Ambulance crews, firefighters and event medics carry separate shears, pliers and a strap cutter, and often lack the one they need. They want one folding pocket multitool with pliers and wire cutters, sprung rescue shears, a locking knife and saw, a strap hook, a slotted driver, an oxygen-valve key and a rule. Pliers and shears must both take a full hand squeeze. The tool hangs on a pocket, gets wet, sweaty and disinfected, and is wiped and oiled now and then.

We sell 30,000 a year. Cost ex works should stay under 45 euros, tooling included. We make hand tools and cutlery, with our own machining, presswork, grinding, heat treatment and assembly. We buy from forges, foundries, metal and plastic moulders, spring makers, platers and fastener stockists.

| Need | Target or limit |
|---|---|
| Closed size, all included | 120 x 40 x 32 mm |
| Mass | 320 g at most |
| Squeeze as pliers or shears, centred 80 mm behind the jaw or blade hinge | 400 N without set |
| Plier tips | open 25 mm, reach 40 mm from the hinge |
| Force on hard wire | 5 times the hand's |
| Shears | open by themselves, 15 mm at the tips; edge 40 mm |
| Knife and saw | edges 40 mm; locked open against 30 N on the back of the tip |
| Strap hook | straps and cable ties 3 mm thick |
| Valve key | slot 5.8 mm wide, for CGA 870 post valves |
| Driver | screws with 1.2 mm slots |
| Rule | 70 mm, in millimetres |
| Pocket hem | up to 2 mm thick |

## Design

## What 400 N does at each end

The hand acts 80 mm behind the hinge. Jaws that reach 44.6 mm get 400 x 80 / 44.6 = 717 N at the tips. Wire 9.7 mm from the hinge gets 3.3 kN. When the shears are fully shut, their stop takes the whole moment of 32 N m. These forces pass through folding joints, so each joint needs a solid stop, not a latch.

## Two full-size heads, three handles

The obvious layout is a butterfly: two channel handles on the plier jaws, with small scissors folding out of one handle. Those scissors would have to share a handle under 20 mm wide with their own loose grip, which leaves no full squeeze. Another layout joins both handles to the pliers at one end and to the shears at the other. Handles joined at both ends cannot swing apart.

So the two channel frames belong to the shears, which join them at the tail. The plier head folds out of the far end of the middle frame only and brings its own slim lever. In use as pliers, the two frames lie shut as one grip. Stowed, the lever folds over the closed jaws and both turn in between the frames.

## Fitting the stack into the pocket

Frame pivots are 91.5 mm apart along the frame and 18.8 mm across. Knife, hook and the 7 mm plier tang share the middle frame's top pivot with locks, washers and spacers. That stack is 22.4 mm long, and two 1.2 mm walls make the frame 24.8 mm deep. The saw goes in the outer frame. It hangs on a short barrel screwed to the rear wall only, because the stowed lever's pivot lies in front of it.

## Web against heel

Each handle is a U-channel whose web ends on a heel of the tang. The force runs from handle through barrel and heel to the head. The shears are the hard case, since their blades are only 2.5 mm thick: 400 x 65 / 7.3 = 3.6 kN, over 2.5 x 1.2 mm, gives 1190 MPa. Stainless 420 at 48 HRC yields at about 1320 MPa. A 1.0 mm sheet would see over 1400 MPa, so the frames are 1.2 mm. Even these keep only about a tenth in hand, with even contact; how unevenly the heel bears has to be worked out before release. The plier tang is 7 mm wide, so a 1.0 mm lever sees only about 520 MPa at its heel.

Pressed channels suit the cost aim. Frames milled from bar could have thicker webs, but most of the bar would become chips. The progressive die asks for bend radii of 1.5 thicknesses and reliefs at flange ends. Pivots are reamed in line afterwards.

## Joints that stay put but still fold

A barrel of 5.97 mm runs in 6 mm bores and ends 0.2 mm short of the outer face, so its screw squeezes the stack. Disc springs in the stack give 135 N. With two rubbing faces at about 3.8 mm radius and a friction of 0.15, that makes 0.15 N m per fold, and it lasts as the washers bed in. Light leaves rest on flats of the jaw and shear tangs to mark both ends of the fold.

## Jaws and cutters

Both jaws are one casting, used twice, which halves the tooling. Forgings would need the pocket, hub step and tang milled; investment casting gives them directly and leaves the bores, the thread and the rubbing face to machine. The jaws are 420 at 50 HRC.

An edge ground in the jaw itself would be no harder than the jaw, and a dent would scrap it. Separate cutters of a mouldable tool steel like O1 at 60 HRC, metal injection moulded and ground, sit in pockets. Each seat stands 0.025 mm above the hub face, so the cutters pass 0.05 mm apart, and 0.03 mm when the pin's 0.02 mm of end play is used up. A set-back step at 9.7 to 12.2 mm takes hard wire.

## Shears that open themselves

The blades are also one shape used twice, blanked from 2.5 mm 420 and hardened to 54 HRC. Each is set 0.2 degrees toward the other so the edges press where they cross. A coil of 1.6 mm wire round a sleeve on the axle spreads the tangs. Solid 4 mm rollers in grooves limit the swing to 20 degrees. At 8 mm radius one roller may see 32 N m / 8 mm = 4 kN, or 320 MPa in shear.

## Knife, saw and hook

These are blanked, hardened and ground from 420. A liner lock's leaf springs in behind each open tang and wedges on an 81 degree ramp, while a shoulder meets the web's end. The hook's edge lies inside its beak, behind a mouth of about 5 mm. Its tang end carries the 5.8 mm valve slot. The slotted driver is screwed behind the lever's tip.

## Bought parts and assembly

Disc springs, rivets, rollers and the small screws are bought, mostly to standards.

1. Degrease all parts. Cross the jaws, set the pin as a flush rivet, and screw in the cutters.
2. Join the blades with rollers, axle, spring and sleeve. Set the axle screw with threadlocker.
3. Rivet the leaves to frames and lever, and the catch, which holds the frames shut, to the outer frame.
4. Fit the driver to the lever and the lever to the rear jaw.
5. Build the saw and clip into the outer frame.
6. Slide the top stack into the middle frame on a slave pin, and push that out with the barrel.
7. Add the shears, then the outer frame, on their tail barrels. Set the friction, lock the screws and oil with PFPE only.

## Check against the brief

- **Closed size:** met, 106.4 x 36.2 x 28.0 mm over rivets, heads and clip, within 120 x 40 x 32 mm.
- **Mass:** met by calculation, about 270 g of the 320 allowed.
- **400 N squeeze:** missed in part. With the load at the very tips, the jaw's root is estimated at 1300 MPa and the roots of its grip teeth at 1390, against a yield of 1350, so a slight set is possible. The notch behind the jaw's heel may yield locally from about 290 N, the shears' edge root from 315 N on work they cannot cut at the tips, and a cutter from 355 N on wire too hard to cut. The lever bears 400 N spread along it, but takes a slight local set with all of it on the last 30 mm. All of this is to be tested. Before release, the jaw, shear blade, cutter and lever's end must be made strong enough to stay below yield at 400 N; this may cost room in the stack.
- **Plier tips:** met, 27.6 mm open and 44.6 mm reach, for 25 and 40 mm.
- **Hard wire:** met, 8.2 times at the root and 6.6 at the outer end of the step, where 5 is asked.
- **Shears:** the stops allow 19 mm at the tips for 15 mm, and the edge is over 45 mm for 40 mm, both met. Self-opening is to be tested: the spring's estimated 310 N mm barely exceeds the highest friction expected, 305, so it needs a stronger spring or less friction.
- **Knife and saw:** edges met, about 49 and 47 mm for 40 mm. Locks to be tested; the knife's is estimated to hold 40 N at the tip, for 30 N, and the saw's is still to be worked out.
- **Strap hook:** mouth met, about 5 mm for 3 mm straps; cutting to be tested.
- **Valve key:** slot met at 5.8 mm; to be tried on valves. Ordinary oil and grease can catch fire on an oxygen valve, so assembly degreases all parts and uses only oxygen-safe PFPE oil, and the users' instructions ask for that oil and for a key wiped free of grease before it touches a valve. That costs more, and its rust protection is to be tested.
- **Driver:** to be tested. The tip is 0.8 mm thick and 1.1 mm where it meets the lever's end, but stands out only 1.2 mm. Its hold in a 1.2 mm slot has to be worked out, and the tip made longer and thicker if it slips.
- **Rule:** met, 80 mm for 70 mm.
- **Pocket hem:** to be tested; the clip must spring open for 2 mm.
- **Wet use:** stainless and bronze throughout, except the cutters and small screws, which need their oil. Resistance to sweat and disinfectant isn't shown, for hardened 420 either; corrosion tests must settle it.
- **Cost:** not costed, so the 45 euros aren't shown to be kept; parts, work and tooling have to be priced at 30,000 a year. Pressed frames, shared jaw and blade shapes and standard fasteners serve it.

Other points stay open. Only friction and a leaf hold the lever while driving a screw, so the hand must hold it to the jaws; it needs a latch there. The stowed pliers have no firm stop, and must get one. The catch's blunt tongue stands 6 mm out of the outer frame, where the hand bears when using the shears. A full squeeze could drive its 0.5 mm edge into palm or glove, so the shears miss the need for a full hand squeeze here too, and before release the frames need a catch that does not stand out into the hand; where it can sit has to be worked out. The model below has none of the changes needed before release: it still has the jaw, shear blade, cutter and lever's end that may yield under 400 N, the catch that stands out into the hand and the shear spring that barely beats friction, and it lacks the lever's latch and the stowed pliers' firm stop.

design.py (build123d, millimetres) builds the pieces and their assembly, and ends with product, the parts list, where each made piece names the folder of its shop programs. Its other words: bodies: what moves as one, the first standing still; joins: how the copies of a body hold; joints: a tree, each at 0 in the pose drawn; flexible: thin and springy; stops: copies that meet at the end of a range; followers: pushed along until they touch; springs: their two ends; order: each copy with the way it comes from, and how far; show: about six seconds of the product at work; stands: false if it is held, hung or bolted down; set: formed after fitting; bends: pressed aside as the other moves; limbs: a latch, tab or flap that bends as part of its piece; yearly: how many are made in a year; spec: the ratings, loads, sizes and flows of such a product. Part 1 of 2:

FILE: design.py
"""Folding multitool: pliers with a slim lever, sprung rescue shears, locking knife, saw and hook, and a slotted driver."""
from math import atan2, cos, degrees, radians, sin, tan

from build123d import *


# Outlines are lists of corners, (x, y) or (x, y, radius). Round a pivot the handle runs along -y with its web on +x.
PIVOT_X, PIVOT_Y = 9.4, 91.5  # pivots from the seam between the frames, and from each other
WEB_IN = 6.7  # pivot to the inside of a web
TOP_STOP, TAIL_STOP = 2.8, 2.0  # a web ends so far past its pivot, and meets a heel there
BORE, BARREL_D, BARREL_SHORT, BARREL_LEAD = 6.0, 5.97, 0.2, 0.3  # barrels end short, so that their screws squeeze the stack
TANG_R, TANG_FLAT = 5.35, 4.6  # detent cam on the tangs of jaws and shears
LAND = 0.04  # what grinding leaves of a cutting edge
SPLAY, PLIER_FOLD = 5, 176
SHEAR_FOLD = 180 - SPLAY

# The stack on the barrels, from the rear face forward
SHEET, WASHER_T, SPACER_L, SHEAR_T, TOOL_T, SAW_T, LOCK_T, JAW_T = 1.2, 0.4, 3.3, 2.5, 2.0, 1.8, 0.8, 7.0
RING_D, WASHER_D, RING_BORE = 8.0, 9.0, BORE + 0.1
DISC_T, DISC_H = 0.35, 0.55  # squeezed to a washer's thickness, a disc spring gives 135 N and takes up scatter and wear
Z_SAW = SHEET + 2 * WASHER_T + LOCK_T
Z_SHEAR = SHEET + SPACER_L + WASHER_T
Z_KNIFE = Z_SHEAR + WASHER_T
Z_HOOK = Z_KNIFE + TOOL_T + LOCK_T + WASHER_T
Z_DISCS = Z_HOOK + TOOL_T + LOCK_T + 2 * WASHER_T
Z_JAW = Z_DISCS + 2 * WASHER_T + JAW_T / 2
DEPTH = Z_JAW + JAW_T / 2 + WASHER_T + SPACER_L + SHEET
LONG_SPACER_L = DEPTH - SHEET - Z_KNIFE - SPACER_L

# Frames: origin on the tail pivot
BEND = 1.5 * SHEET
WEB_OUT, WALL_X, SEAM_X = WEB_IN + SHEET, WEB_IN - BEND, 0.1 - PIVOT_X
TAIL_LOBE, TOP_LOBE, TAIL_Y, TOP_Y, OUTER_TOP = 5.3, 5.7, 0.6, PIVOT_Y + TOP_STOP, 98.2
LIP_ANGLE, LIP_FROM, RELIEF = 70, 12.5, 1.6
LIP_X = SEAM_X + (BEND + SHEET) * sin(radians(LIP_ANGLE))
FINGER_X, FINGER_Y, THUMB_X = -0.4, (41, 71), -6.2  # the rear walls are cut back at the nail slots and at the locks
RECESS = [(3.2, 6, 1.1), (3.2, 85, 1.1), (-4.1, 77.3, 4), (-4.1, 13.8, 4)]  # its floor; the sides slope at 45 degrees
RECESS_DEPTH = 0.35
RULE_FROM, RULE_LENGTH, TICK_DEPTH, TICK_ANGLE = 4.8, 80, 0.25, 60
TICK_ENDS = {10: 3.8, 5: 4.4, 1: 4.9}  # inner end of every tenth, fifth and single tick
FLANGE_Y, FLANGE_X, FLANGE_Z = 99.6, -5.0, (10.5, 18.4)
FLANGE_SCREWS = [(x, sum(FLANGE_Z) / 2) for x in (-2.4, 3.6)]
COLLAR_H = 1.0  # tapped collar for the clip's screw

# Light leaves bear on the tangs' flats at both ends of each fold
LEAF_T, LEAF_W, LEAF_TIP, LEAF_RAMP, LEAF_END = 0.5, 4.6, 1.2, (4.0, 17.3), 25.0
LEAF_BEND, LEAF_CORNER, LEAF_PEG = 2 * LEAF_T, 0.4, 22.6
LEAF_RIVET = 19.3
RIVET_D, RIVET_HOLE, RIVET_TAIL, PEG_H = 1.6, 1.7, 0.5, 0.5
OUTER_LEAVES = [(0, 1, SHEET + BEND + LEAF_W / 2)]  # pivot, way to the root, level
MIDDLE_LEAVES = OUTER_LEAVES + [(PIVOT_Y, -1, Z_JAW)]

# Lock: a liner that bears on the web with heel and foot. Its leaf springs in behind the open tool's tang, and wedges on a ramp
LOCK_EYE, LOCK_TOP, LOCK_END, LOCK_NECK = 4.1, 4.9, -32, 6.2
SAW_LOCK_FOOT = 6.35  # the saw's lock bears in the wall's bend
LOCK_X, LOCK_TIP, LOCK_ROOT = (-9.0, -5.15), -1.0, -25
LOCK_SET, LOCK_DEPTH, LOCK_RAMP = 4.5, 0.5, 81  # degrees that the free leaf stands out, how deep it meets the ramp before it takes up the pivot's play, the ramp
LOCK_TAB = (-11.3, -6.8)  # the hook's lock lies in front of the knife's, so its thumb tab stands further out

# Catch: origin on the seam
CATCH_LIP_X, CATCH_LIP_Y, CATCH_LIP, CATCH_ANGLE = -4.9, (78, 86.9), 1.3, 30  # a ramp leads it onto the other frame's wall
CATCH_BEND, CATCH_CORNER = 1.5 * LEAF_T, 1.2
CATCH_SIDE = -0.2  # the tongue lifts beside the saw's lock
CATCH = [(1.4, 100.8, 1), (CATCH_LIP_X, CATCH_LIP_Y[1]), (CATCH_LIP_X, CATCH_LIP_Y[0]), (CATCH_SIDE, CATCH_LIP_Y[0], 1), (CATCH_SIDE, 86, 3), (4.7, 89.5, 2), (4.7, 100.8, 1)]
CATCH_RIVETS = [(2.9, 98.3), (2.9, 92.5)]
DETENT_AT, DETENT_D, DETENT_H, DETENT_HOLE = (-3.0, 80.8), 1.4, 0.6, 2.7

# Clip: coordinates of the outer frame
CLIP_T, CLIP_RISE, CLIP_X, CLIP_TAIL_X = 0.8, 1.5, (-7.6, 0.2), (-6.0, 3.2)
CLIP_BEND, CLIP_EYE, CLIP_SLOT, CLIP_SLOTS = 1.5 * CLIP_T, 4.8, (13.4, 2.1), (51.4, 68.8)
CLIP_TOP, CLIP_TIP, CLIP_PAD = FLANGE_Y + CLIP_T, 23.6, (5.9, 6.0)
CLIP_STEPS = [(CLIP_TIP, 1), (34.2, 1), (37.3, -0.13), (41.2, 1), (81.2, 1), (84.6, 0)]  # y, share of the rise

# Jaw: origin on the pin, the hub below z = 0 and the cutter pocket above
JAW_OPEN, JAW_REACH, NOSE_FROM, NOSE_T = 36, 44.6, 26, 2.4
JAW_TANG = Pos(-8.7, -14.25) * Rot(Z=-SPLAY)
PIN_D, PIN_HEAD, PIN_SINK, PIN_PLAY = 7.5, 9.2, 9.6, 0.02
JAW_ROOT, JAW_FLANK = (1.4, 9, 1.6), 1.0  # the flank beside the cutter slopes back from its seat
HUB_CORNER = (-9.3, 7.9, 10)  # passes under the other jaw's cutter
GRIP_TEETH = [(2.4, 20.6), (1.8, 21.2), (2.5, 22), (2.1, 23), (2.8, 24), (2.3, 25), (2.8, 26), (2, 27), (2.3, 28), (1.2, 28.7), (1.2, 29.5), (0, 30)]
SERRATIONS, SERRATION_PITCH, SERRATION_DEPTH = 11, 1.2, 0.25
HUB_PAD, PAD_H, JAW_CHAMFER = (-8, -7.5, 7.2, 17.4), 0.15, 0.35  # the ground face under hub and cutter
SEAT_FROM, SEAT_H = 9.4, 0.025  # each cutter's seat stands above its hub, so that the edges clear each other within the pin's play
POCKET = [(2.4, 18.3, 0.8), (8.2, 18.3, 3)]
CUTTER_AT, CUTTER_T, CUTTER_LAND = (4.8, 14.8), 2.2, 1.9
CUTTER_HOLE = 3.1  # wide, so that the cutter is set against its pocket's wall, which takes the cut
CUTTER_EDGES = [(-0.45, 9.7, 12.2), (-1.0, 12.2, 20.4)]  # hard wire and soft wire: x, from y, to y

# Lever: origin on its pivot
LEVER_T, LEVER_BEND = 1.0, 1.5
DIMPLE_D, DIMPLE_H = 7.1, 0.6  # kept clear of the bend
LEVER_EYE = JAW_T / 2 + WASHER_T + LEVER_T  # the rear wall is flat, and passes in front of the hook's lock
LEVER_FRONT = LEVER_EYE + DIMPLE_H
LEVER_X, LEVER_LOBE, REAR_LOBE, LEVER_WEB_END = WEB_IN - LEVER_BEND, 6.2, 5.3, -58.2
LEVER_BACK, BACK_ANGLE, BACK_FROM, BACK_RUN_OUT = -7, 30, -6.4, (15, 6)  # both walls are turned in under the fingers, and run out: length, last angle
BACK_X, BACK_END = LEVER_BACK + (LEVER_BEND + LEVER_T) * sin(radians(BACK_ANGLE)), {True: -65, False: -56}  # front and rear
BACK_RELIEF = [(-7.2, -2), (-4.9, BACK_FROM, 3), (-7.2, -8.6)]  # shallow and round, for a squeeze pulls on this edge
WINDOW = [(4.1, -6.0, 1.5), (-5.1, -15.2, 5), (1.3, -38.4, 1.7), (4.1, -38.4, 1.4)]
REAR_SLOT_AT, REAR_SLOT = (2.5, -23.2), (30.4, 3.2)
DRIVER = [(2, -58.4, 1), (7.5, -58.4, 1), (6.9, -86.1, 1.5), (1.5, -86.1, 2.5), (-4.3, -67, 3), (-4.3, -62, 2)]
DRIVER_SCREWS, DRIVER_T, DRIVER_TIP, DRIVER_ANGLE = [(-0.8, -64.8), (1.1, -73.5)], 2.5, 0.8, 15

# Shears: origin on the axle, rubbing faces on z = 0
AXLE_Y, SHEAR_OPEN, SHEAR_BEVEL = 15, 20, 40
AXLE_D, AXLE_SINK, SLEEVE_AT = BORE, 7.4, SHEAR_T + WASHER_T
AXLE_END, SLEEVE_POCKET = SLEEVE_AT + 1.5, 2.0  # the sleeve slides on the axle, so that the locked screw sets the disc spring
SHEAR_TANG = Pos(-PIVOT_X, -AXLE_Y) * Rot(Z=-SPLAY)
SHEAR_EDGE, SHEAR_BACK = [(-0.5, 58), (-1.6, 9.5)], [(3.6, 57, 2.5), (8.5, 28, 100)]
BOW_Y, BOW = 12, 0.2  # each blade is set so many degrees toward the other, which presses the edges together where they cross
PEG_D, PEG_L, PEG_R, PEG_AT, PEG_GROOVE, GROOVE_DEPTH = 4.0, 4.0, 8.0, -55, 4.2, 1.7  # solid, for they take the whole squeeze when the blades are shut
PEG_HOLE = PEG_D - 0.015  # press fit
WIRE, COIL_TURNS, COIL_PITCH, LEG_L, LEG_LEAN, PRELOAD = 1.6, 3.5, 1.7, 15, 12, 57  # its legs spread the tangs' spacers: 310 N mm open, 430 shut
COIL_R = PIVOT_X * cos(radians(LEG_LEAN)) + AXLE_Y * sin(radians(LEG_LEAN)) - (RING_D + WIRE) / 2
COIL_WRAP = 360 * COIL_TURNS + 2 * LEG_LEAN
SLEEVE_D, SLEEVE_L, SLEEVE_RIM, SLEEVE_SINK = 12, 7.9, (16, 1.0), 6.8
REST_Y, REST_W, REST_Z = 61.5, 3.0, Z_SHEAR + 0.3  # as the frames shut, a tab of each presses the other's blade shut, and centres it
REST_X = 5.4 - PIVOT_X

# Knife, saw and hook: drawn open
SPINE_X, EDGE_X, BLADE_L, HEEL_Y, KNIFE_BEVEL = 7.6, -4.2, 72, 22, 15
TOOL_R, TOOL_CORNER, KICK_Y = 4.8, -6.4, 12  # the kick rests on the web when the tool is folded
NAIL_SLOT_AT, NAIL_SLOT = (3.8, 42), (12, 2.6)
SAW_TEETH, SAW_PITCH, SAW_DEPTH, SAW_BEVEL = 18, 2.6, 1.8, 60  # the teeth cut on the pull, and are ground from left and right in turn
SAW_BACK_T, SAW_TAPER = 1.2, 2  # the back is ground thinner on both sides, and runs free in the kerf
HOOK_L, HOOK_EDGE, HOOK_BEVEL, BEAK_X = 55, [(-2.6, 38), (2.8, 47)], 28, -6  # the pull draws a strap along the edge into a closing V
EAR_X, EAR_SLOT_AT, EAR_SLOT = 13.6, (9.8, 48), (6, 2.6)  # the folded hook's ear stands out of its frame
WRENCH_AT, WRENCH = (1.5, 16), (5.8, 12)  # takes the stem flats of a CGA 870 post valve

# Screw heads: across, flat top, height; recesses are six-lobe, ISO 10664
BROAD_HEAD, BARREL_HEAD, LEVER_HEAD, HEAD_RIM, LEAD_IN = (9.0, 5.8, 1.5), (9.0, 5.8, 0.9), (7.0, 4.9, 0.8), 0.4, (2.8, 0.1)
T6, T8, SMALL_T6 = (1.75, 0.8), (2.4, 1.1), (1.75, 0.6)  # across, depth
SCREW_L, SHORT_SCREW_L, NECK_D, TAP_DEPTH = 4.0, CLIP_T + SHEET + COLLAR_H, 2.68, 4.4  # M3
BARREL_L, SHORT_BARREL_L = DEPTH - BARREL_SHORT, 2 * LEVER_EYE - BARREL_SHORT
SAW_BARREL_L, SPIGOT_D, SAW_HEAD = Z_SAW + SAW_T + WASHER_T - SHEET, 4.5, (8, 1.5)  # its shoulder is screwed tight to the rear wall
CLEAR = {2: 2.2, 3: 3.4}  # clearance holes for metric screws, ISO 273
LEVER_SINK, DRIVER_SINK = 3.7, 2.6

FLIP = Rot(Y=180)
UP = (Align.CENTER, Align.CENTER, Align.MIN)
DOWN = (Align.CENTER, Align.CENTER, Align.MAX)


def polar(r, angle):
    return r * cos(radians(angle)), r * sin(radians(angle))


def spot(place, x, y):
    return tuple((place * Pos(x, y)).position)[:2]


def outline(corners):
    with BuildSketch() as sketch:
        with BuildLine():
            FilletPolyline([c[:2] for c in corners], radius=[(*c, 0)[2] for c in corners], close=True)
        make_face()
    face = sketch.face()
    return face if face.normal_at().Z > 0 else -face


def box(x0, y0, x1, y1):
    return outline([(x0, y0), (x1, y0), (x1, y1), (x0, y1)])


def strip(middle, thickness, bend):
    """Section of a bent strip along the corners of its middle line."""
    with BuildSketch() as sketch:
        with BuildLine():
            FilletPolyline(middle, radius=bend + thickness / 2)
        trace(line_width=thickness)
    return sketch.sketch


def along_y(section, y0, y1):
    return extrude(Plane.XZ.offset(-y1) * section, amount=y1 - y0, dir=(0, -1, 0), mode=Mode.PRIVATE)


def turned(profile):
    with BuildPart() as part:
        with BuildSketch(Plane.XZ):
            add(outline(profile))
        revolve(axis=Axis.Z)
    return part.part


def lip(x, z, y0, y1, thickness, bend, angle):
    """The edge of a front wall, curled in from x on; z is the wall's outer face."""
    with BuildPart() as edge:
        with BuildSketch(Plane.YZ.offset(x)):
            add(box(y0, z - thickness, y1, z))
        revolve(axis=Axis((x, 0, z - thickness - bend), (0, -1, 0)), revolution_arc=angle)
    return edge.part


def bevel(edge, z, angle, reach=10):
    """What the wheel takes off along an edge; the metal lies on its left and rises from z."""
    start, end = (Vector(*p, z) for p in edge)
    way = (end - start).normalized()
    slope = tan(radians(angle))
    with BuildPart() as wedge:
        with BuildSketch(Plane(start, x_dir=Vector(0, 0, 1).cross(way), z_dir=way)):
            add(outline([(-1, -slope), (reach, reach * slope), (-1, reach * slope)]))
        extrude(amount=(end - start).length)
    return wedge.part


def six_lobe(across):
    with BuildSketch() as sketch:
        Circle(across / 2)
        with PolarLocations(0.54 * across, 6):
            Circle(0.18 * across, mode=Mode.SUBTRACT)
    return sketch.sketch


def tang(fold):
    """Round end with a flat for the leaf when open, and another when folded."""
    with BuildSketch() as sketch:
        Circle(TANG_R)
        with PolarLocations(TANG_FLAT + 1, 2, 0, -fold, endpoint=True):
            Rectangle(2, 2 * TANG_R, mode=Mode.SUBTRACT)
    return sketch.sketch


def web_line(z0, z1, thickness, bend):
    x, wall = WEB_IN + thickness / 2, WEB_IN - bend - 0.1
    return [(wall, z0 + thickness / 2), (x, z0 + thickness / 2), (x, z1 - thickness / 2), (wall, z1 - thickness / 2)]


def frame_wall(outer, front):
    """The flat part of a frame's wall."""
    if front:
        top = [(WALL_X, OUTER_TOP), (-6, OUTER_TOP, 0.6), (-6, TOP_Y, 0.35)] if outer else [(WALL_X, TOP_Y)]
        seam = [(LIP_X, TOP_Y), (LIP_X, LIP_FROM), (LIP_X + 0.5, LIP_FROM, 0.45), (LIP_X + 0.5, LIP_FROM - RELIEF, 1.1), (SEAM_X, LIP_FROM - RELIEF, 0.6)]
    else:
        ear, thumb = [(2, 101, 3), (-8, 101, 1), (SEAM_X, 98, 2)], [(THUMB_X, TOP_Y, 0.6), (THUMB_X, 87, 3), (SEAM_X, 84, 2)]
        top, (low, high) = [(WALL_X, TOP_Y), *(ear if outer else thumb)], FINGER_Y
        seam = [(SEAM_X, high + 4, 3), (FINGER_X, high, 4), (FINGER_X, low, 6), (SEAM_X, low - 6, 4)]
    with BuildSketch() as wall:
        add(outline([(SEAM_X, TAIL_Y, 1), (0, TAIL_Y), (0, -TAIL_STOP), (WALL_X, -TAIL_STOP), *top, *seam]))
        Circle(TAIL_LOBE)
        fillet(wall.vertices().sort_by_distance((-TAIL_LOBE, TAIL_Y, 0))[0], 1.5)
        if not outer:
            with Locations((0, PIVOT_Y)):
                Circle(TOP_LOBE)
        if front and not outer:
            fillet(wall.vertices().sort_by_distance((-TOP_LOBE, TOP_Y, 0))[0], 2)
        add(box(WALL_X, -10, 10, 110), mode=Mode.SUBTRACT)
    return wall.sketch


def leaf_seats(leaves, distance):
    return [(y + way * distance, z) for y, way, z in leaves]


def frame_channel(outer, leaves):
    with BuildPart() as frame:
        add(along_y(strip(web_line(0, DEPTH, SHEET, BEND), SHEET, BEND), -TAIL_STOP, TOP_Y))
        extrude(frame_wall(outer, False), amount=SHEET, dir=(0, 0, 1))
        extrude(Pos(Z=DEPTH) * frame_wall(outer, True), amount=SHEET, dir=(0, 0, -1))
        add(lip(LIP_X, DEPTH, LIP_FROM, TOP_Y, SHEET, BEND, LIP_ANGLE))
        with BuildSketch(Plane.XY.offset(DEPTH - RECESS_DEPTH)):
            add(outline(RECESS))
        extrude(amount=RECESS_DEPTH, taper=-45, mode=Mode.SUBTRACT)
        with Locations((0, 0)):
            Hole(BORE / 2)
        with Locations(*[Pos(WEB_OUT, y, z) * Rot(Y=90) for y, z in leaf_seats(leaves, LEAF_PEG)]):
            Cylinder(RIVET_D / 2, SHEET + PEG_H, align=DOWN)
            Cylinder(RIVET_D / 2, PEG_H, align=DOWN, mode=Mode.SUBTRACT)
        with Locations(*[Pos(WEB_OUT, y, z) * Rot(Y=90) for y, z in leaf_seats(leaves, LEAF_RIVET)]):
            Cylinder(RIVET_HOLE / 2, SHEET, align=DOWN, mode=Mode.SUBTRACT)
    return frame.part


def tick_end(mm):
    return next(x for every, x in TICK_ENDS.items() if mm % every == 0)


def wall_rest_line():
    return [(FINGER_X, SHEET / 2), (REST_X + SHEET / 2, SHEET / 2), (REST_X + SHEET / 2, Z_SHEAR)]


def make_middle_frame():
    half = TICK_DEPTH * tan(radians(TICK_ANGLE / 2))
    with BuildPart() as frame:
        add(frame_channel(False, MIDDLE_LEAVES))
        add(along_y(strip(wall_rest_line(), SHEET, BEND), REST_Y, REST_Y + REST_W))
        with Locations((0, PIVOT_Y)):
            Hole(BORE / 2)
        with Locations((-DETENT_AT[0] - PIVOT_X, DETENT_AT[1])):
            Cylinder(DETENT_HOLE / 2, SHEET, align=UP, mode=Mode.SUBTRACT)
        with BuildSketch(*[Plane.YZ.offset(tick_end(mm)).shift_origin((tick_end(mm), RULE_FROM + mm, DEPTH)) for mm in range(RULE_LENGTH + 1)]):
            add(outline([(0, -TICK_DEPTH), (half, 0), (-half, 0)]))
        extrude(amount=WEB_OUT, mode=Mode.SUBTRACT)
        mirror(about=Plane.YZ, mode=Mode.REPLACE)
    return frame.part


def flange_line():
    return [(WEB_IN + SHEET / 2, TOP_Y), (WEB_IN + SHEET / 2, FLANGE_Y - SHEET / 2), (FLANGE_X, FLANGE_Y - SHEET / 2)]


def web_rest_line():
    return [(WEB_IN + SHEET / 2, REST_Y + 2 * SHEET + BEND), (WEB_IN + SHEET / 2, REST_Y + SHEET / 2), (REST_X, REST_Y + SHEET / 2)]


def web_rest_window():
    """The strip of the web that is lanced out for its tab."""
    root = REST_Y + SHEET + BEND
    return root - radians(90) * (BEND + 0.43 * SHEET) - (WALL_X - REST_X), root


def make_outer_frame():
    front_bend = [(WEB_IN + SHEET / 2, FLANGE_Z[1] + RELIEF), *web_line(0, DEPTH, SHEET, BEND)[2:]]
    with BuildPart() as frame:
        add(frame_channel(True, OUTER_LEAVES))
        add(along_y(strip(front_bend, SHEET, BEND), TOP_Y, OUTER_TOP))
        extrude(Pos(Z=FLANGE_Z[0]) * strip(flange_line(), SHEET, BEND), amount=FLANGE_Z[1] - FLANGE_Z[0], dir=(0, 0, 1))
        extrude(Pos(Z=REST_Z) * box(WEB_IN, web_rest_window()[0], WEB_OUT, web_rest_window()[1]), amount=REST_W, dir=(0, 0, 1), mode=Mode.SUBTRACT)
        extrude(Pos(Z=REST_Z) * strip(web_rest_line(), SHEET, BEND), amount=REST_W, dir=(0, 0, 1))
        with Locations((0, PIVOT_Y)):
            Cylinder(SPIGOT_D / 2, SHEET, align=UP, mode=Mode.SUBTRACT)
        with Locations(*[Pos(x, FLANGE_Y, z) * Rot(X=-90) for x, z in FLANGE_SCREWS]):
            Cylinder(1, SHEET, align=DOWN, mode=Mode.SUBTRACT)  # M2, three turns: they only steady the clip's tail
        with Locations(*[(x - PIVOT_X, y) for x, y in CATCH_RIVETS]):
            Cylinder(RIVET_HOLE / 2, SHEET, align=UP, mode=Mode.SUBTRACT)
        with Locations((0, PIVOT_Y, DEPTH)):
            Cylinder((3 + SHEET) / 2, SHEET + COLLAR_H, align=DOWN)
            Cylinder(1.5, SHEET + COLLAR_H, align=DOWN, mode=Mode.SUBTRACT)  # M3
    return frame.part


def leaf_line():
    pad, root = TANG_FLAT + LEAF_T / 2, WEB_IN - LEAF_T / 2
    return [(root, -LEAF_END), (root, -LEAF_RAMP[1]), (pad, -LEAF_RAMP[0]), (pad, LEAF_TIP)]


def make_leaf():
    with BuildPart() as leaf:
        extrude(strip(leaf_line(), LEAF_T, LEAF_BEND), amount=LEAF_W / 2, both=True)
        fillet(leaf.edges().filter_by(Axis.X).filter_by(lambda edge: not -LEAF_END + 1 < edge.center().Y < LEAF_TIP - 1), LEAF_CORNER)
        with Locations(*[Pos(WEB_IN, -y) * Rot(Y=90) for y in (LEAF_RIVET, LEAF_PEG)]):
            Cylinder(RIVET_HOLE / 2, LEAF_T, align=DOWN, mode=Mode.SUBTRACT)
    return leaf.part

def lock_outline(foot=WEB_IN, tab=False):
    (outer, inner), slit = LOCK_X, LOCK_ROOT - 1.5
    tip = [(LOCK_TAB[0], LOCK_TIP, 1.5), (*LOCK_TAB, 1.5), (outer, LOCK_TAB[1], 0.6)] if tab else [(outer, LOCK_TIP, 1)]
    return outline([(LOCK_NECK, TOP_STOP, 0.4), (WEB_OUT, TOP_STOP, 0.2), (WEB_OUT, LOCK_TOP, 0.8), (-LOCK_EYE, LOCK_TOP, 4.5), (-LOCK_EYE, slit, 0.5), (inner, slit, 0.5),
                    (inner, LOCK_TIP, 0.2), *tip, (outer, LOCK_END, 4), (foot, LOCK_END, 1), (foot, slit)])


def liner(shape):
    """A lock as it lies beside the folded tool, which presses its leaf flat."""
    with BuildPart() as lock:
        extrude(shape, amount=-LOCK_T)
        Hole(RING_BORE / 2)
    return lock.part


def make_knife_lock():
    return liner(lock_outline())


def make_hook_lock():
    return liner(lock_outline(tab=True))


def make_saw_lock():
    return liner(lock_outline(SAW_LOCK_FOOT))


def catch_line():
    corner = Vector(CATCH_LIP_X - (CATCH_BEND + LEAF_T / 2) * tan(radians(CATCH_ANGLE / 2)), LEAF_T / 2)
    return [(CATCH_LIP_X + 0.1, LEAF_T / 2), tuple(corner)[:2], tuple(corner + Vector(polar(CATCH_LIP + CATCH_LIP_X - corner.X, 180 - CATCH_ANGLE)))[:2]]


def make_catch():
    with BuildPart() as catch:
        extrude(outline(CATCH), amount=LEAF_T)
        add(along_y(strip(catch_line(), LEAF_T, CATCH_BEND), *CATCH_LIP_Y))
        fillet(catch.faces().sort_by(Axis.X)[0].edges().filter_by(Axis.Y, reverse=True), CATCH_CORNER)
        with Locations(*CATCH_RIVETS):
            Cylinder(RIVET_HOLE / 2, LEAF_T, align=UP, mode=Mode.SUBTRACT)
        for z, mode in ((0, Mode.ADD), (LEAF_T, Mode.SUBTRACT)):
            with Locations((*DETENT_AT, z)):
                Cone(DETENT_D / 2, DETENT_D / 2 + DETENT_H, DETENT_H, align=DOWN, mode=mode)
    return catch.part


def clip_line():
    """Middle line in y and z, from the tip to the tail."""
    z, top = DEPTH + CLIP_T / 2, CLIP_TOP - CLIP_T / 2
    return [(y, z + share * CLIP_RISE) for y, share in CLIP_STEPS] + [(top, z), (top, FLANGE_SCREWS[0][1])]


def clip_corners():
    (left, right), (tail_left, tail_right) = CLIP_X, CLIP_TAIL_X
    return [(tail_left, CLIP_TOP), (tail_left, 89.8, 2), (left, 88, 2), (left, 30.6, 3), (right, CLIP_TIP, 2.1), (right, 84, 2),
            (CLIP_EYE, 89, 3), (CLIP_EYE, 93.8, 3), (tail_right, 96, 2), (tail_right, CLIP_TOP)]


def clip_pad():
    z = FLANGE_SCREWS[0][1]
    return [(CLIP_TAIL_X[0], z - CLIP_PAD[1] / 2, 1.5), (CLIP_PAD[0], z - CLIP_PAD[1] / 2, 1.5), (CLIP_PAD[0], z + CLIP_PAD[1] / 2, 1.5), (CLIP_TAIL_X[0], z + CLIP_PAD[1] / 2)]


def make_clip():
    with BuildPart() as clip:
        extrude(Plane.YZ * strip(clip_line(), CLIP_T, CLIP_BEND), amount=PIVOT_X, both=True)
        with BuildSketch():
            add(outline(clip_corners()))
            with Locations(*[(sum(CLIP_X) / 2, y) for y in CLIP_SLOTS]):
                SlotOverall(*CLIP_SLOT, rotation=90, mode=Mode.SUBTRACT)
            with Locations((0, PIVOT_Y)):
                Circle(CLEAR[3] / 2, mode=Mode.SUBTRACT)
        extrude(amount=2 * DEPTH, mode=Mode.INTERSECT)
        add(along_y(outline(clip_pad()), FLANGE_Y, CLIP_TOP))
        with Locations(*[Pos(x, CLIP_TOP, z) * Rot(X=-90) for x, z in FLANGE_SCREWS]):
            Cylinder(CLEAR[2] / 2, CLIP_T, align=DOWN, mode=Mode.SUBTRACT)
    return clip.part


def tang_corners(place, stop, heel_x, fold):
    """From the tip of the heel, through the tang, to the end of its second flat."""
    root = (*spot(place, TANG_FLAT, stop), 0.6 * (stop - LEAF_TIP))  # rounded, clear of the leaf's tip
    return [spot(place, heel_x, stop), root, spot(place, TANG_FLAT, 0), spot(place * Rot(Z=-fold), TANG_FLAT, 0), spot(place * Rot(Z=-fold), TANG_FLAT, -TOP_STOP)]


def jaw_outline():
    serrated = [(x, GRIP_TEETH[-1][1] + (k + share) * SERRATION_PITCH) for k in range(SERRATIONS) for x, share in ((0, 0.4), (SERRATION_DEPTH, 0.7), (0, 1))]
    with BuildSketch() as jaw:
        add(outline([JAW_ROOT, (JAW_ROOT[0], 19.6), *GRIP_TEETH, *serrated, (0, JAW_REACH), (2, JAW_REACH, 0.8), (10.2, 13, 70), (10.2, -6.6, 8), (-0.2, -9.5, 0.5),
                     *tang_corners(JAW_TANG, TOP_STOP, 8.3, PLIER_FOLD), HUB_CORNER]))
        add(JAW_TANG * tang(PLIER_FOLD))
    return jaw.sketch


def jaw_body(stock=0):
    """The jaw without its holes; stock is left on the rubbing face."""
    shape, floor = jaw_outline(), Plane.XY.offset(-PAD_H)
    with BuildPart() as jaw:
        extrude(shape, amount=JAW_T / 2, both=True)
        with BuildSketch(Plane.YZ):
            for side in (1, -1):
                add(outline([(NOSE_FROM, side * JAW_T / 2), (JAW_REACH, side * NOSE_T / 2), (JAW_REACH, side * JAW_T / 2)]))
        extrude(amount=JAW_REACH, both=True, mode=Mode.SUBTRACT)
        back = jaw.faces().filter_by(lambda face: face.normal_at().X > 0.9 and face.center().Y > 0 and face.area > 5)
        chamfer(back.edges().filter_by(Axis.Z, reverse=True), JAW_CHAMFER)
        with BuildSketch(floor):
            add(outline([(-3, JAW_ROOT[1] + 0.6), (JAW_ROOT[0], JAW_ROOT[1] + 0.1, JAW_ROOT[2]), (JAW_ROOT[0], GRIP_TEETH[1][1]), (-3, GRIP_TEETH[1][1])]))
        extrude(amount=Vector(JAW_FLANK, JAW_T / 2).length, dir=(JAW_FLANK, 0, -JAW_T / 2), mode=Mode.SUBTRACT)
        with BuildSketch(floor):  # cutter pocket, and room for the other hub as far as the open stop
            add(outline([(-2, 20.6), (2.4, 20.6), *POCKET, (8.2, 4), (12, 4), (12, -11), (0, -10.5), (-6, -9.3, 6), (-11.4, -5.3, 0.9), (-13, -7.6), (-15, -7.6), (-15, 10)]))
            add(Rot(Z=JAW_OPEN) * outline([(0, 0), spot(FLIP * JAW_TANG * Rot(Z=-PLIER_FOLD), TANG_FLAT, -TOP_STOP), (-HUB_CORNER[0], *HUB_CORNER[1:]), (0, 8.8)]))
        extrude(amount=JAW_T, mode=Mode.SUBTRACT)
        with BuildSketch(floor):
            add(shape)
            add(box(*HUB_PAD), mode=Mode.INTERSECT)
        extrude(amount=PAD_H + max(stock, SEAT_H))
        if not stock:
            extrude(box(*HUB_PAD[:3], SEAT_FROM), amount=SEAT_H, mode=Mode.SUBTRACT)
    return jaw.part


def make_jaw():
    with BuildPart() as jaw:
        add(jaw_body())
        with Locations(Pos(Z=-JAW_T / 2) * FLIP):
            CounterSinkHole(PIN_D / 2, PIN_SINK / 2, counter_sink_angle=90)
        with Locations(JAW_TANG):
            Hole(BORE / 2)
        with Locations(CUTTER_AT):
            Hole(1.25)  # M2.5
    return jaw.part


def pin_profile(play=PIN_PLAY):
    """Half of the jaw pin, from its middle to the head."""
    r, head = PIN_D / 2 - 0.04, PIN_HEAD / 2
    return [(r, JAW_T / 2 - (PIN_SINK / 2 - r) + play), (head, JAW_T / 2 - (PIN_SINK / 2 - head) + play), (head, JAW_T / 2), (0, JAW_T / 2)]


def make_jaw_pin():
    return turned([(r, -z) for r, z in reversed(pin_profile(0))] + pin_profile())


def cutter_outline():
    (notch_x, root, step), (edge_x, _, tip) = CUTTER_EDGES
    (inner, top, small), (outer, _, large) = POCKET
    return outline([(notch_x, root), (3, root, 10), (outer, 9, 0.5), (outer, top, large), (inner, top, small), (inner, tip, 0.3), (edge_x, tip, 2), (edge_x, step), (notch_x, step)])


def cutter_bevels():
    return [([(x, y1), (x, y0)], degrees(atan2(CUTTER_T, CUTTER_LAND - x))) for x, y0, y1 in CUTTER_EDGES]


def make_cutter():
    with BuildPart() as cutter:
        extrude(cutter_outline(), amount=CUTTER_T)
        with Locations(CUTTER_AT):
            Hole(CUTTER_HOLE / 2)
        for edge, angle in cutter_bevels():
            add(bevel(edge, LAND, angle), mode=Mode.SUBTRACT)
    return cutter.part


def lever_wall(front):
    """The flat part of a wall of the lever."""
    lobe = LEVER_LOBE if front else REAR_LOBE
    back = [(-lobe, 0), (-LEVER_LOBE, BACK_FROM), (BACK_X, BACK_FROM), (BACK_X, BACK_END[front])]
    if front:
        relief = LEVER_X - 0.5
        rest = [(-3.9, -68.6), (-2.1, -68.6, 0.7), (-2.3, -70.4, 1), (2.2, -84.9, 2.8), (6.9, -84.9, 2.6),
                (WEB_IN + LEVER_T, LEVER_WEB_END - RELIEF, 0.5), (relief, LEVER_WEB_END - RELIEF, 0.7), (relief, LEVER_WEB_END, 0.45)]
    else:
        rest = [(-4, LEVER_WEB_END, 2)]
    with BuildSketch() as wall:
        add(outline([(LEVER_X, TOP_STOP), (0, TOP_STOP), *back, *rest, (LEVER_X, LEVER_WEB_END)]))
        Circle(lobe)
        add(box(LEVER_X, -10, 10, 10), mode=Mode.SUBTRACT)
        if front:
            add(outline(WINDOW), mode=Mode.SUBTRACT)
        else:
            with Locations(REAR_SLOT_AT):
                SlotOverall(*REAR_SLOT, rotation=90, mode=Mode.SUBTRACT)
    return wall.sketch


def lever_lip(end, z):
    """The turned-in back of a wall, less a twisted wedge that lets it run out."""
    axis = Plane((BACK_X, end - 1, z - LEVER_T - LEVER_BEND), x_dir=(0, 0, 1), z_dir=(0, 1, 0))
    length, last = BACK_RUN_OUT
    twist = (last - BACK_ANGLE) / length
    with BuildPart() as edge:
        add(lip(BACK_X, z, end, BACK_FROM, LEVER_T, LEVER_BEND, BACK_ANGLE))
        wedge = axis * Rot(Z=-last - twist) * box(-1, -4, 4, 0)
        add(Solid.extrude_linear_with_rotation(wedge, axis.origin, (0, length + 2, 0), twist * (length + 2)), mode=Mode.SUBTRACT)
    return edge.part


def make_lever():
    with BuildPart() as lever:
        extrude(Pos(Z=LEVER_FRONT) * lever_wall(True), amount=LEVER_T, dir=(0, 0, -1))
        add(along_y(strip(web_line(-LEVER_EYE, LEVER_FRONT, LEVER_T, LEVER_BEND), LEVER_T, LEVER_BEND), LEVER_WEB_END, TOP_STOP))
        extrude(Pos(Z=-LEVER_EYE) * lever_wall(False), amount=LEVER_T, dir=(0, 0, 1))
        add(lever_lip(BACK_END[True], LEVER_FRONT))
        mirror(lever_lip(BACK_END[False], LEVER_EYE), Plane.XY)
        extrude(outline(BACK_RELIEF), amount=LEVER_FRONT, both=True, mode=Mode.SUBTRACT)
        for z, mode in ((LEVER_FRONT - LEVER_T, Mode.ADD), (LEVER_FRONT, Mode.SUBTRACT)):
            with Locations((0, 0, z)):
                Cone(DIMPLE_D / 2, DIMPLE_D / 2 + DIMPLE_H, DIMPLE_H, align=DOWN, mode=mode)
        Hole(BORE / 2)
        with Locations(*[(x, y, LEVER_FRONT) for x, y in DRIVER_SCREWS]):
            CounterSinkHole(CLEAR[2] / 2, LEVER_SINK / 2, LEVER_T, 90)
        with Locations(Pos(WEB_IN + LEVER_T, -LEAF_PEG) * Rot(Y=90)):
            Cylinder(RIVET_D / 2, LEVER_T + PEG_H, align=DOWN)
            Cylinder(RIVET_D / 2, PEG_H, align=DOWN, mode=Mode.SUBTRACT)
        with Locations(Pos(WEB_IN + LEVER_T, -LEAF_RIVET) * Rot(Y=90)):
            Cylinder(RIVET_HOLE / 2, LEVER_T, align=DOWN, mode=Mode.SUBTRACT)
    return lever.part


def driver_edge():
    y = DRIVER[2][1] - DRIVER_TIP / tan(radians(DRIVER_ANGLE))
    return [(-10, y), (10, y)]


def make_driver():
    with BuildPart() as driver:
        extrude(outline(DRIVER), amount=-DRIVER_T)
        with Locations(*DRIVER_SCREWS):
            CounterSinkHole(1, DRIVER_SINK / 2, counter_sink_angle=90)  # M2
        add(bevel(driver_edge(), 0, -DRIVER_ANGLE, 15), mode=Mode.SUBTRACT)
    return driver.part


def shear_outline():
    with BuildSketch() as blade:
        add(outline([SHEAR_EDGE[1], (*SHEAR_EDGE[0], 1.3), *SHEAR_BACK, (SHEAR_BACK[1][0], -11.2, 5), (2, -11.2, 2),
                     *tang_corners(SHEAR_TANG, TAIL_STOP, 8.1, SHEAR_FOLD), (-13.4, -9, 5), (-6.5, 7, 6), (-2.5, 7.6, 1.3)]))
        add(SHEAR_TANG * tang(SHEAR_FOLD))
    return blade.sketch


def peg_groove():
    """Angles of the groove's ends, where the other blade's peg stops."""
    play = (PEG_GROOVE - PEG_D) / 2 / radians(PEG_R)
    return -180 - PEG_AT + play, -180 - PEG_AT + SHEAR_OPEN - play


def make_shear_blade():
    first, last = peg_groove()
    with BuildPart() as blade:
        extrude(shear_outline(), amount=SHEAR_T, dir=(0, 0, 1))
        with BuildSketch():
            SlotArc(Edge.make_circle(PEG_R, start_angle=first, end_angle=last), PEG_GROOVE)
        extrude(amount=GROOVE_DEPTH, mode=Mode.SUBTRACT)
        with Locations((0, 0, SHEAR_T)):
            CounterSinkHole(AXLE_D / 2, AXLE_SINK / 2, counter_sink_angle=90)
        with Locations(SHEAR_TANG):
            Hole(BORE / 2)
        with Locations(polar(PEG_R, PEG_AT)):
            Hole(PEG_HOLE / 2)
        add(bevel(SHEAR_EDGE, LAND, SHEAR_BEVEL), mode=Mode.SUBTRACT)
    return blade.part


def axle_profile(stock=0):
    tight, running, head = AXLE_D / 2 + 0.015, AXLE_D / 2 - 0.025, AXLE_SINK / 2 - 0.1
    return [(0, -SHEAR_T), (head, -SHEAR_T), (head, 0.1 - SHEAR_T), (tight + stock, AXLE_SINK / 2 - tight - stock - SHEAR_T), (tight + stock, -0.1), (running + stock, -0.1),
            (running + stock, AXLE_END - BARREL_LEAD), (running + stock - BARREL_LEAD, AXLE_END), (0, AXLE_END)]


def make_shear_axle():
    with BuildPart() as axle:
        add(turned(axle_profile()))
        Hole(1.5)  # M3
    return axle.part


def sleeve_profile():
    (rim, thick), bore = SLEEVE_RIM, CLEAR[3] / 2
    top = SLEEVE_L + thick
    pocket = [(bore, SLEEVE_POCKET), (RING_BORE / 2, SLEEVE_POCKET), (RING_BORE / 2, 0)]
    return [*pocket, (SLEEVE_D / 2, 0), (SLEEVE_D / 2, SLEEVE_L), (rim / 2, SLEEVE_L), (rim / 2, top), (SLEEVE_SINK / 2, top), (bore, top - SLEEVE_SINK / 2 + bore)]


def make_spring_sleeve():
    return turned(sleeve_profile())


def spring_path():
    """Points along the wire, from the tip of the leg that bears on the front blade's spacer to that on the rear one's."""
    turns = [Rot(Z=180 + LEG_LEAN - a) * Pos(COIL_R, 0, WIRE / 2 + COIL_PITCH * a / 360) for a in (COIL_WRAP * k / 80 for k in range(81))]
    leg = [Pos(Y=LEG_L * k / 10) for k in range(1, 11)]
    return [place.position for place in [turns[0] * step for step in reversed(leg)] + turns + [turns[-1] * step.inverse() for step in leg]]


def make_shear_spring():
    with BuildPart() as spring:
        with BuildLine():
            path = Spline(*spring_path())
        with BuildSketch(Plane(path @ 0, z_dir=path % 0)):
            Circle(WIRE / 2)
        sweep()
    return spring.part


def lock_ramp(thickness):
    """The bevel on a tang, on which the lock's leaf wedges."""
    y = LOCK_TIP - (thickness - LOCK_DEPTH) / tan(radians(LOCK_RAMP))
    return [(TOOL_CORNER - 1, y), (LOCK_X[1] + 0.15, y)], thickness, -LOCK_RAMP


def tool_outline(blade, thickness, slot_at=NAIL_SLOT_AT, slot=NAIL_SLOT):
    """A folding tool: heel, tang with the step for its lock, kick, the blade's own corners, and a nail slot."""
    ((_, step), _), *_ = lock_ramp(thickness)
    with BuildSketch() as tool:
        add(outline([(SPINE_X, TOP_STOP), (TOOL_R, TOP_STOP, 1), (TOOL_R, -TOOL_R, TOOL_R), (-TOOL_R, -TOOL_R, 3.2), (-TOOL_R, step, 0.25), (TOOL_CORNER, step),
                     (-WEB_IN, KICK_Y - 2, 2), (-WEB_IN, KICK_Y + 2, 2), (EDGE_X, HEEL_Y, 1), *blade]))
        with Locations(slot_at):
            SlotOverall(*slot, rotation=90, mode=Mode.SUBTRACT)
    return tool.sketch


def knife_outline():
    return tool_outline([(EDGE_X, BLADE_L), (SPINE_X, BLADE_L - 9, 14)], TOOL_T)


def saw_teeth(share=1):
    """Each tooth's back, from its point to the gullet or a share of the way."""
    return [[(EDGE_X + s * SAW_DEPTH, HEEL_Y + 1 + (k + 0.85 * s) * SAW_PITCH) for s in (0, share)] for k in range(SAW_TEETH)]


def saw_outline():
    return tool_outline([*sum(saw_teeth(), []), (EDGE_X, HEEL_Y + 1 + SAW_TEETH * SAW_PITCH), (-2, BLADE_L, 2), (SPINE_X, BLADE_L - 8, 8)], SAW_T)


def hook_outline():
    beak, (x, y) = HOOK_EDGE
    with BuildSketch() as hook:
        add(tool_outline([(EDGE_X, y - 21, 3), (x, y - 10, 5), (x, y, 0.4), beak, (BEAK_X, beak[1] - 4.5, 1), (BEAK_X, HOOK_L, 8),
                          (EAR_X, HOOK_L, 5), (EAR_X, HOOK_L - 12, 4), (SPINE_X, HOOK_L - 19, 6)], TOOL_T, EAR_SLOT_AT, EAR_SLOT))
        with Locations(WRENCH_AT):
            RectangleRounded(*WRENCH, 1, mode=Mode.SUBTRACT)
    return hook.sketch

BLADE_EDGE, SPINE = [(EDGE_X, BLADE_L + 1), (EDGE_X, HEEL_Y + 0.5)], [(SPINE_X, HEEL_Y + 0.5), (SPINE_X, BLADE_L + 1)]
KNIFE_BEVELS = [(BLADE_EDGE, (TOOL_T + side * LAND) / 2, side * KNIFE_BEVEL) for side in (1, -1)]
SAW_TAPERS = [(SPINE, (SAW_T + side * SAW_BACK_T) / 2, side * SAW_TAPER) for side in (1, -1)]
SAW_BEVELS = [(back[::-1], SAW_T / 2 - side * (SAW_T / 2 - LAND), side * SAW_BEVEL) for back, side in zip(saw_teeth(0.7), (1, -1) * SAW_TEETH)]
HOOK_BEVELS = [(HOOK_EDGE, LAND, HOOK_BEVEL)]


def folding_tool(shape, bevels, thickness):
    with BuildPart() as tool:
        extrude(shape, amount=thickness, dir=(0, 0, 1))
        Hole(BORE / 2)
        for edge in [*bevels, lock_ramp(thickness)]:
            add(bevel(*edge), mode=Mode.SUBTRACT)
    return tool.part


def make_knife():
    return folding_tool(knife_outline(), KNIFE_BEVELS, TOOL_T)


def make_saw():
    return folding_tool(saw_outline(), SAW_TAPERS + SAW_BEVELS, SAW_T)


def make_hook():
    return folding_tool(hook_outline(), HOOK_BEVELS, TOOL_T)


def head_profile(head):
    (across, top, height), (mouth, dish) = head, LEAD_IN
    return [(across / 2, 0), (across / 2, HEAD_RIM), (top / 2, height), (mouth / 2, height), (mouth / 2 - dish, height - dish), (0, height - dish)]


def screw_profile(head, length, d=3):
    return [(0, -length), (d / 2, -length), (d / 2, -0.5), (NECK_D / 2, -0.5), (NECK_D / 2, 0), *head_profile(head)]


def barrel_profile(head, length, stock=0):
    r = BARREL_D / 2 + stock
    return [(0, -length), (r - BARREL_LEAD, -length), (r, BARREL_LEAD - length), (r, 0), *head_profile(head)]


def headed(profile, drive, tapped=False):
    """A screw or barrel with its bearing face on z = 0 and a six-lobe recess."""
    across, depth = drive
    with BuildPart() as part:
        add(turned(profile))
        extrude(Pos(Z=max(c[1] for c in profile)) * six_lobe(across), amount=depth, dir=(0, 0, -1), mode=Mode.SUBTRACT)
        if tapped:  # M3
            with Locations(Pos(Z=profile[0][1]) * FLIP):
                Cylinder(1.5, TAP_DEPTH, align=DOWN, mode=Mode.SUBTRACT)
                Cylinder(1.25, TAP_DEPTH + 1.5, align=DOWN, mode=Mode.SUBTRACT)
    return part.part


def make_pivot_screw():
    return headed(screw_profile(BROAD_HEAD, SCREW_L), T8)


def make_short_screw():
    return headed(screw_profile(BROAD_HEAD, SHORT_SCREW_L), T8)


def make_lever_screw():
    return headed(screw_profile(LEVER_HEAD, SCREW_L), T6)


def make_barrel():
    return headed(barrel_profile(BARREL_HEAD, BARREL_L), T8, True)


def make_short_barrel():
    return headed(barrel_profile(LEVER_HEAD, SHORT_BARREL_L), T8, True)


def saw_barrel_profile(stock=0):
    (flats, height), r, spigot, end = SAW_HEAD, BARREL_D / 2 + stock, SPIGOT_D / 2 - 0.03 + stock, BARREL_SHORT - SHEET - SAW_BARREL_L
    return [(0, end), (spigot, end), (spigot, -SAW_BARREL_L), (r, -SAW_BARREL_L), (r, 0), (0.58 * flats, 0), (0.58 * flats, height), (0, height)]


def make_saw_barrel():
    with BuildPart() as barrel:
        add(turned(saw_barrel_profile()))
        with BuildSketch():
            RegularPolygon(SAW_HEAD[0] / 2, 6, major_radius=False)
        extrude(amount=DEPTH, both=True, mode=Mode.INTERSECT)
        Hole(1.5)  # M3
    return barrel.part


def ring(across, length):
    with BuildPart() as part:
        Cylinder(across / 2, length, align=UP)
        Hole(RING_BORE / 2)
    return part.part


def make_spacer():
    return ring(RING_D, SPACER_L)


def make_long_spacer():
    return ring(RING_D, LONG_SPACER_L)


def make_washer():
    return ring(WASHER_D, WASHER_T)


def make_disc_spring():
    """Unloaded, standing on its outer edge."""
    return turned([(WASHER_D / 2, 0), (WASHER_D / 2, DISC_T), (RING_BORE / 2, DISC_H), (RING_BORE / 2, DISC_H - DISC_T)])


def make_cutter_screw():
    return headed([(0, -5), (1.25, -5), (1.25, 0), (2.35, 0), (2.35, 0.6, 0.8), (1.3, 1.3), (0, 1.3)], T8)


def make_clip_screw():
    return headed([(0, -2), (1, -2), (1, 0), (1.75, 0), (1.75, 0.35), (1.3, 0.6), (0, 0.6)], SMALL_T6)


def make_driver_screw():
    return headed([(0, -3.5), (1, -3.5), (1, -0.85), (1.75, -0.1), (1.75, 0), (0, 0)], SMALL_T6)


def make_axle_screw():
    return turned([(0, -12), (1.5, -12), (1.5, -1.86), (3.36, 0), (0, 0)]) - Pos(Z=-1.2) * extrude(RegularPolygon(1, 6, major_radius=False), 1.2)


def make_rivet(grip):
    return turned([(0, -grip - RIVET_TAIL), (1.25, -grip - RIVET_TAIL), (1.25, -grip), (RIVET_D / 2, -grip), (RIVET_D / 2, 0), (1.8, 0), (1.2, 0.8, 1.5), (0, 0.8)])


def make_stop_peg():
    return turned([(0, 0), (PEG_D / 2, 0, 0.2), (PEG_D / 2, PEG_L, 0.2), (0, PEG_L)])


LEAN = 24.7
GRIP = Pos(0, DEPTH / 2, PIVOT_X * sin(radians(LEAN)) + TAIL_LOBE) * Rot(X=90) * Rot(Z=LEAN)
MIDDLE, OUTER = GRIP * Pos(-PIVOT_X, 0), GRIP * Pos(PIVOT_X, 0)
MIDDLE_TOP, OUTER_TOP_PIVOT = MIDDLE * Pos(0, PIVOT_Y), OUTER * Pos(0, PIVOT_Y)
FRONT_JAW = MIDDLE_TOP * Pos(Z=Z_JAW) * FLIP * JAW_TANG.inverse()
REAR_JAW = FRONT_JAW * FLIP * Rot(Z=-JAW_OPEN)
LEVER = REAR_JAW * JAW_TANG
SHEARS = GRIP * Pos(0, AXLE_Y, Z_SHEAR)
LEAVES = [frame * Pos(0, y, z) * side * Rot(X=90 + 90 * way) for frame, side, leaves in ((MIDDLE, FLIP, MIDDLE_LEAVES), (OUTER, Rot(), OUTER_LEAVES)) for y, way, z in leaves]
COIL = SHEARS * Pos(Z=SLEEVE_AT + 0.1)
KNIFE, HOOK, SAW = MIDDLE_TOP * Pos(Z=Z_KNIFE + TOOL_T) * FLIP, MIDDLE_TOP * Pos(Z=Z_HOOK + TOOL_T) * FLIP, OUTER_TOP_PIVOT * Pos(Z=Z_SAW)
WASHERS = [MIDDLE_TOP * Pos(Z=z - WASHER_T) for z in (Z_KNIFE, Z_HOOK, Z_DISCS - WASHER_T, Z_JAW - JAW_T / 2, DEPTH - SHEET - SPACER_L)]
WASHERS += [place * Pos(Z=z) for place, rear in ((MIDDLE, Z_SHEAR), (OUTER, Z_SHEAR - SHEAR_T)) for z in (rear - WASHER_T, rear + SHEAR_T)]
WASHERS += [SAW * Pos(Z=SAW_T)]
DISC_PAIRS = [MIDDLE_TOP * Pos(Z=Z_DISCS), MIDDLE * Pos(Z=DEPTH - SHEET - WASHER_T), *[place * Pos(Z=SHEET + WASHER_T) for place in (OUTER, OUTER_TOP_PIVOT)]]
DISCS = [place * side for place in DISC_PAIRS for side in (FLIP, Rot())] + [MIDDLE_TOP * Pos(Z=SHEET)]
DISCS += [LEVER * side * Pos(Z=JAW_T / 2) for side in (FLIP, Rot())] + [SHEARS * Pos(Z=SHEAR_T)]

if __name__ == "__main__":
    jaw, cutter, cutter_screw, leaf, blade = make_jaw(), make_cutter(), make_cutter_screw(), make_leaf(), make_shear_blade()
    barrel, screw, rivet = make_barrel(), make_pivot_screw(), make_rivet(SHEET + LEAF_T)
    spacer, long_spacer, washer, disc, lever_screw = make_spacer(), make_long_spacer(), make_washer(), make_disc_spring(), make_lever_screw()
    jaws, through = (FRONT_JAW, REAR_JAW), (MIDDLE_TOP, MIDDLE, OUTER)
    assembly = Compound(children=[
        MIDDLE * make_middle_frame(),  # Middle frame-1
        OUTER * make_outer_frame(),  # Outer frame-1
        *[place * jaw for place in jaws],  # Jaw
        REAR_JAW * make_jaw_pin(),  # Jaw pin-1
        *[place * Pos(Z=SEAT_H) * cutter for place in jaws],  # Cutter
        *[place * Pos(*CUTTER_AT, SEAT_H + CUTTER_T) * cutter_screw for place in jaws],  # Cutter screw
        LEVER * make_lever(),  # Lever-1
        LEVER * Pos(Z=LEVER_FRONT - LEVER_T) * make_driver(),  # Driver-1
        *[LEVER * Pos(x, y, LEVER_FRONT) * make_driver_screw() for x, y in DRIVER_SCREWS],  # Driver screw
        LEVER * FLIP * Pos(Z=LEVER_EYE) * lever_screw,  # Lever screw-1
        LEVER * Pos(Z=LEVER_EYE) * make_short_barrel(),  # Short barrel-1
        OUTER_TOP_PIVOT * FLIP * lever_screw,  # Lever screw-2
        OUTER_TOP_PIVOT * Pos(Z=SHEET + SAW_BARREL_L) * make_saw_barrel(),  # Saw barrel-1
        *[place * FLIP * barrel for place in through],  # Barrel
        *[place * Pos(Z=DEPTH) * screw for place in through],  # Pivot screw
        OUTER_TOP_PIVOT * Pos(Z=DEPTH + CLIP_T) * make_short_screw(),  # Short screw-1
        OUTER * make_clip(),  # Clip-1
        *[OUTER * Pos(x, CLIP_TOP, z) * Rot(X=-90) * make_clip_screw() for x, z in FLANGE_SCREWS],  # Clip screw
        GRIP * Pos(Z=SHEET) * make_catch(),  # Catch-1
        *[place * leaf for place in LEAVES + [LEVER]],  # Leaf
        *[place * Pos(WEB_OUT, -LEAF_RIVET) * Rot(Y=90) * rivet for place in LEAVES],  # Rivet
        *[GRIP * Pos(x, y) * FLIP * rivet for x, y in CATCH_RIVETS],  # Rivet
        LEVER * Pos(WEB_IN + LEVER_T, -LEAF_RIVET) * Rot(Y=90) * make_rivet(LEVER_T + LEAF_T),  # Lever rivet-1
        *[place * blade for place in (SHEARS, SHEARS * FLIP)],  # Shear blade
        *[place * Pos(*polar(PEG_R, PEG_AT), SHEAR_T - PEG_L) * make_stop_peg() for place in (SHEARS, SHEARS * FLIP)],  # Stop peg
        SHEARS * make_shear_axle(),  # Shear axle-1
        SHEARS * Pos(Z=SLEEVE_AT) * make_spring_sleeve(),  # Spring sleeve-1
        SHEARS * Pos(Z=SLEEVE_AT + SLEEVE_L + SLEEVE_RIM[1] - 0.04) * make_axle_screw(),  # Axle screw-1
        COIL * make_shear_spring(),  # Shear spring-1
        KNIFE * Rot(Z=180) * make_knife(),  # Knife-1
        HOOK * Rot(Z=180) * make_hook(),  # Hook-1
        SAW * Rot(Z=180) * make_saw(),  # Saw-1
        KNIFE * make_knife_lock(),  # Knife lock-1
        HOOK * make_hook_lock(),  # Hook lock-1
        SAW * make_saw_lock(),  # Saw lock-1
        *[MIDDLE_TOP * Pos(Z=z) * spacer for z in (SHEET + WASHER_T, DEPTH - SHEET - SPACER_L)],  # Spacer
        *[place * Pos(Z=z) * spacer for place, z in ((MIDDLE, SHEET), (OUTER, Z_SHEAR + WASHER_T))],  # Spacer
        *[place * Pos(Z=Z_SHEAR + WASHER_T + z) * long_spacer for place, z in ((MIDDLE, SHEAR_T), (OUTER, SPACER_L))],  # Long spacer
        *[place * washer for place in WASHERS],  # Washer
        *[place * disc for place in DISCS],  # Disc spring
    ])


def at(place, *point):
    return list((place * Pos(*point)).position)


def way(place, *direction):
    return list((place * Pos(*direction)).position - place.position)


def copies(name, *numbers):
    return [f"{name}-{n}" for n in numbers]


def made(name, material, finish="#78797b stonewashed steel", **more):
    return {name: {"folder": name.lower().replace(" ", "_"), "material": material, "finish": finish, **more}}


def thread(male, d, pitch, start, end):
    return {"male": male, "d": d, "pitch": pitch, "from": list(start), "to": list(end)}


def made_screw(name, length):
    return made(name, SOFT_STEEL, threads=[thread(True, 3, 0.5, (0, 0, -0.5), (0, 0, -length))])


def made_barrel(name, length):
    return made(name, BLADE_STEEL, threads=[thread(False, 3, 0.5, (0, 0, -length), (0, 0, TAP_DEPTH - length))])


def small_screw(kind, d, pitch, z0, z1):
    return {"bought": f"six-lobe {kind}, class 10.9", "material": "alloy steel 42CrMo4", "finish": "blackened steel", "threads": [thread(True, d, pitch, (0, 0, z0), (0, 0, z1))]}
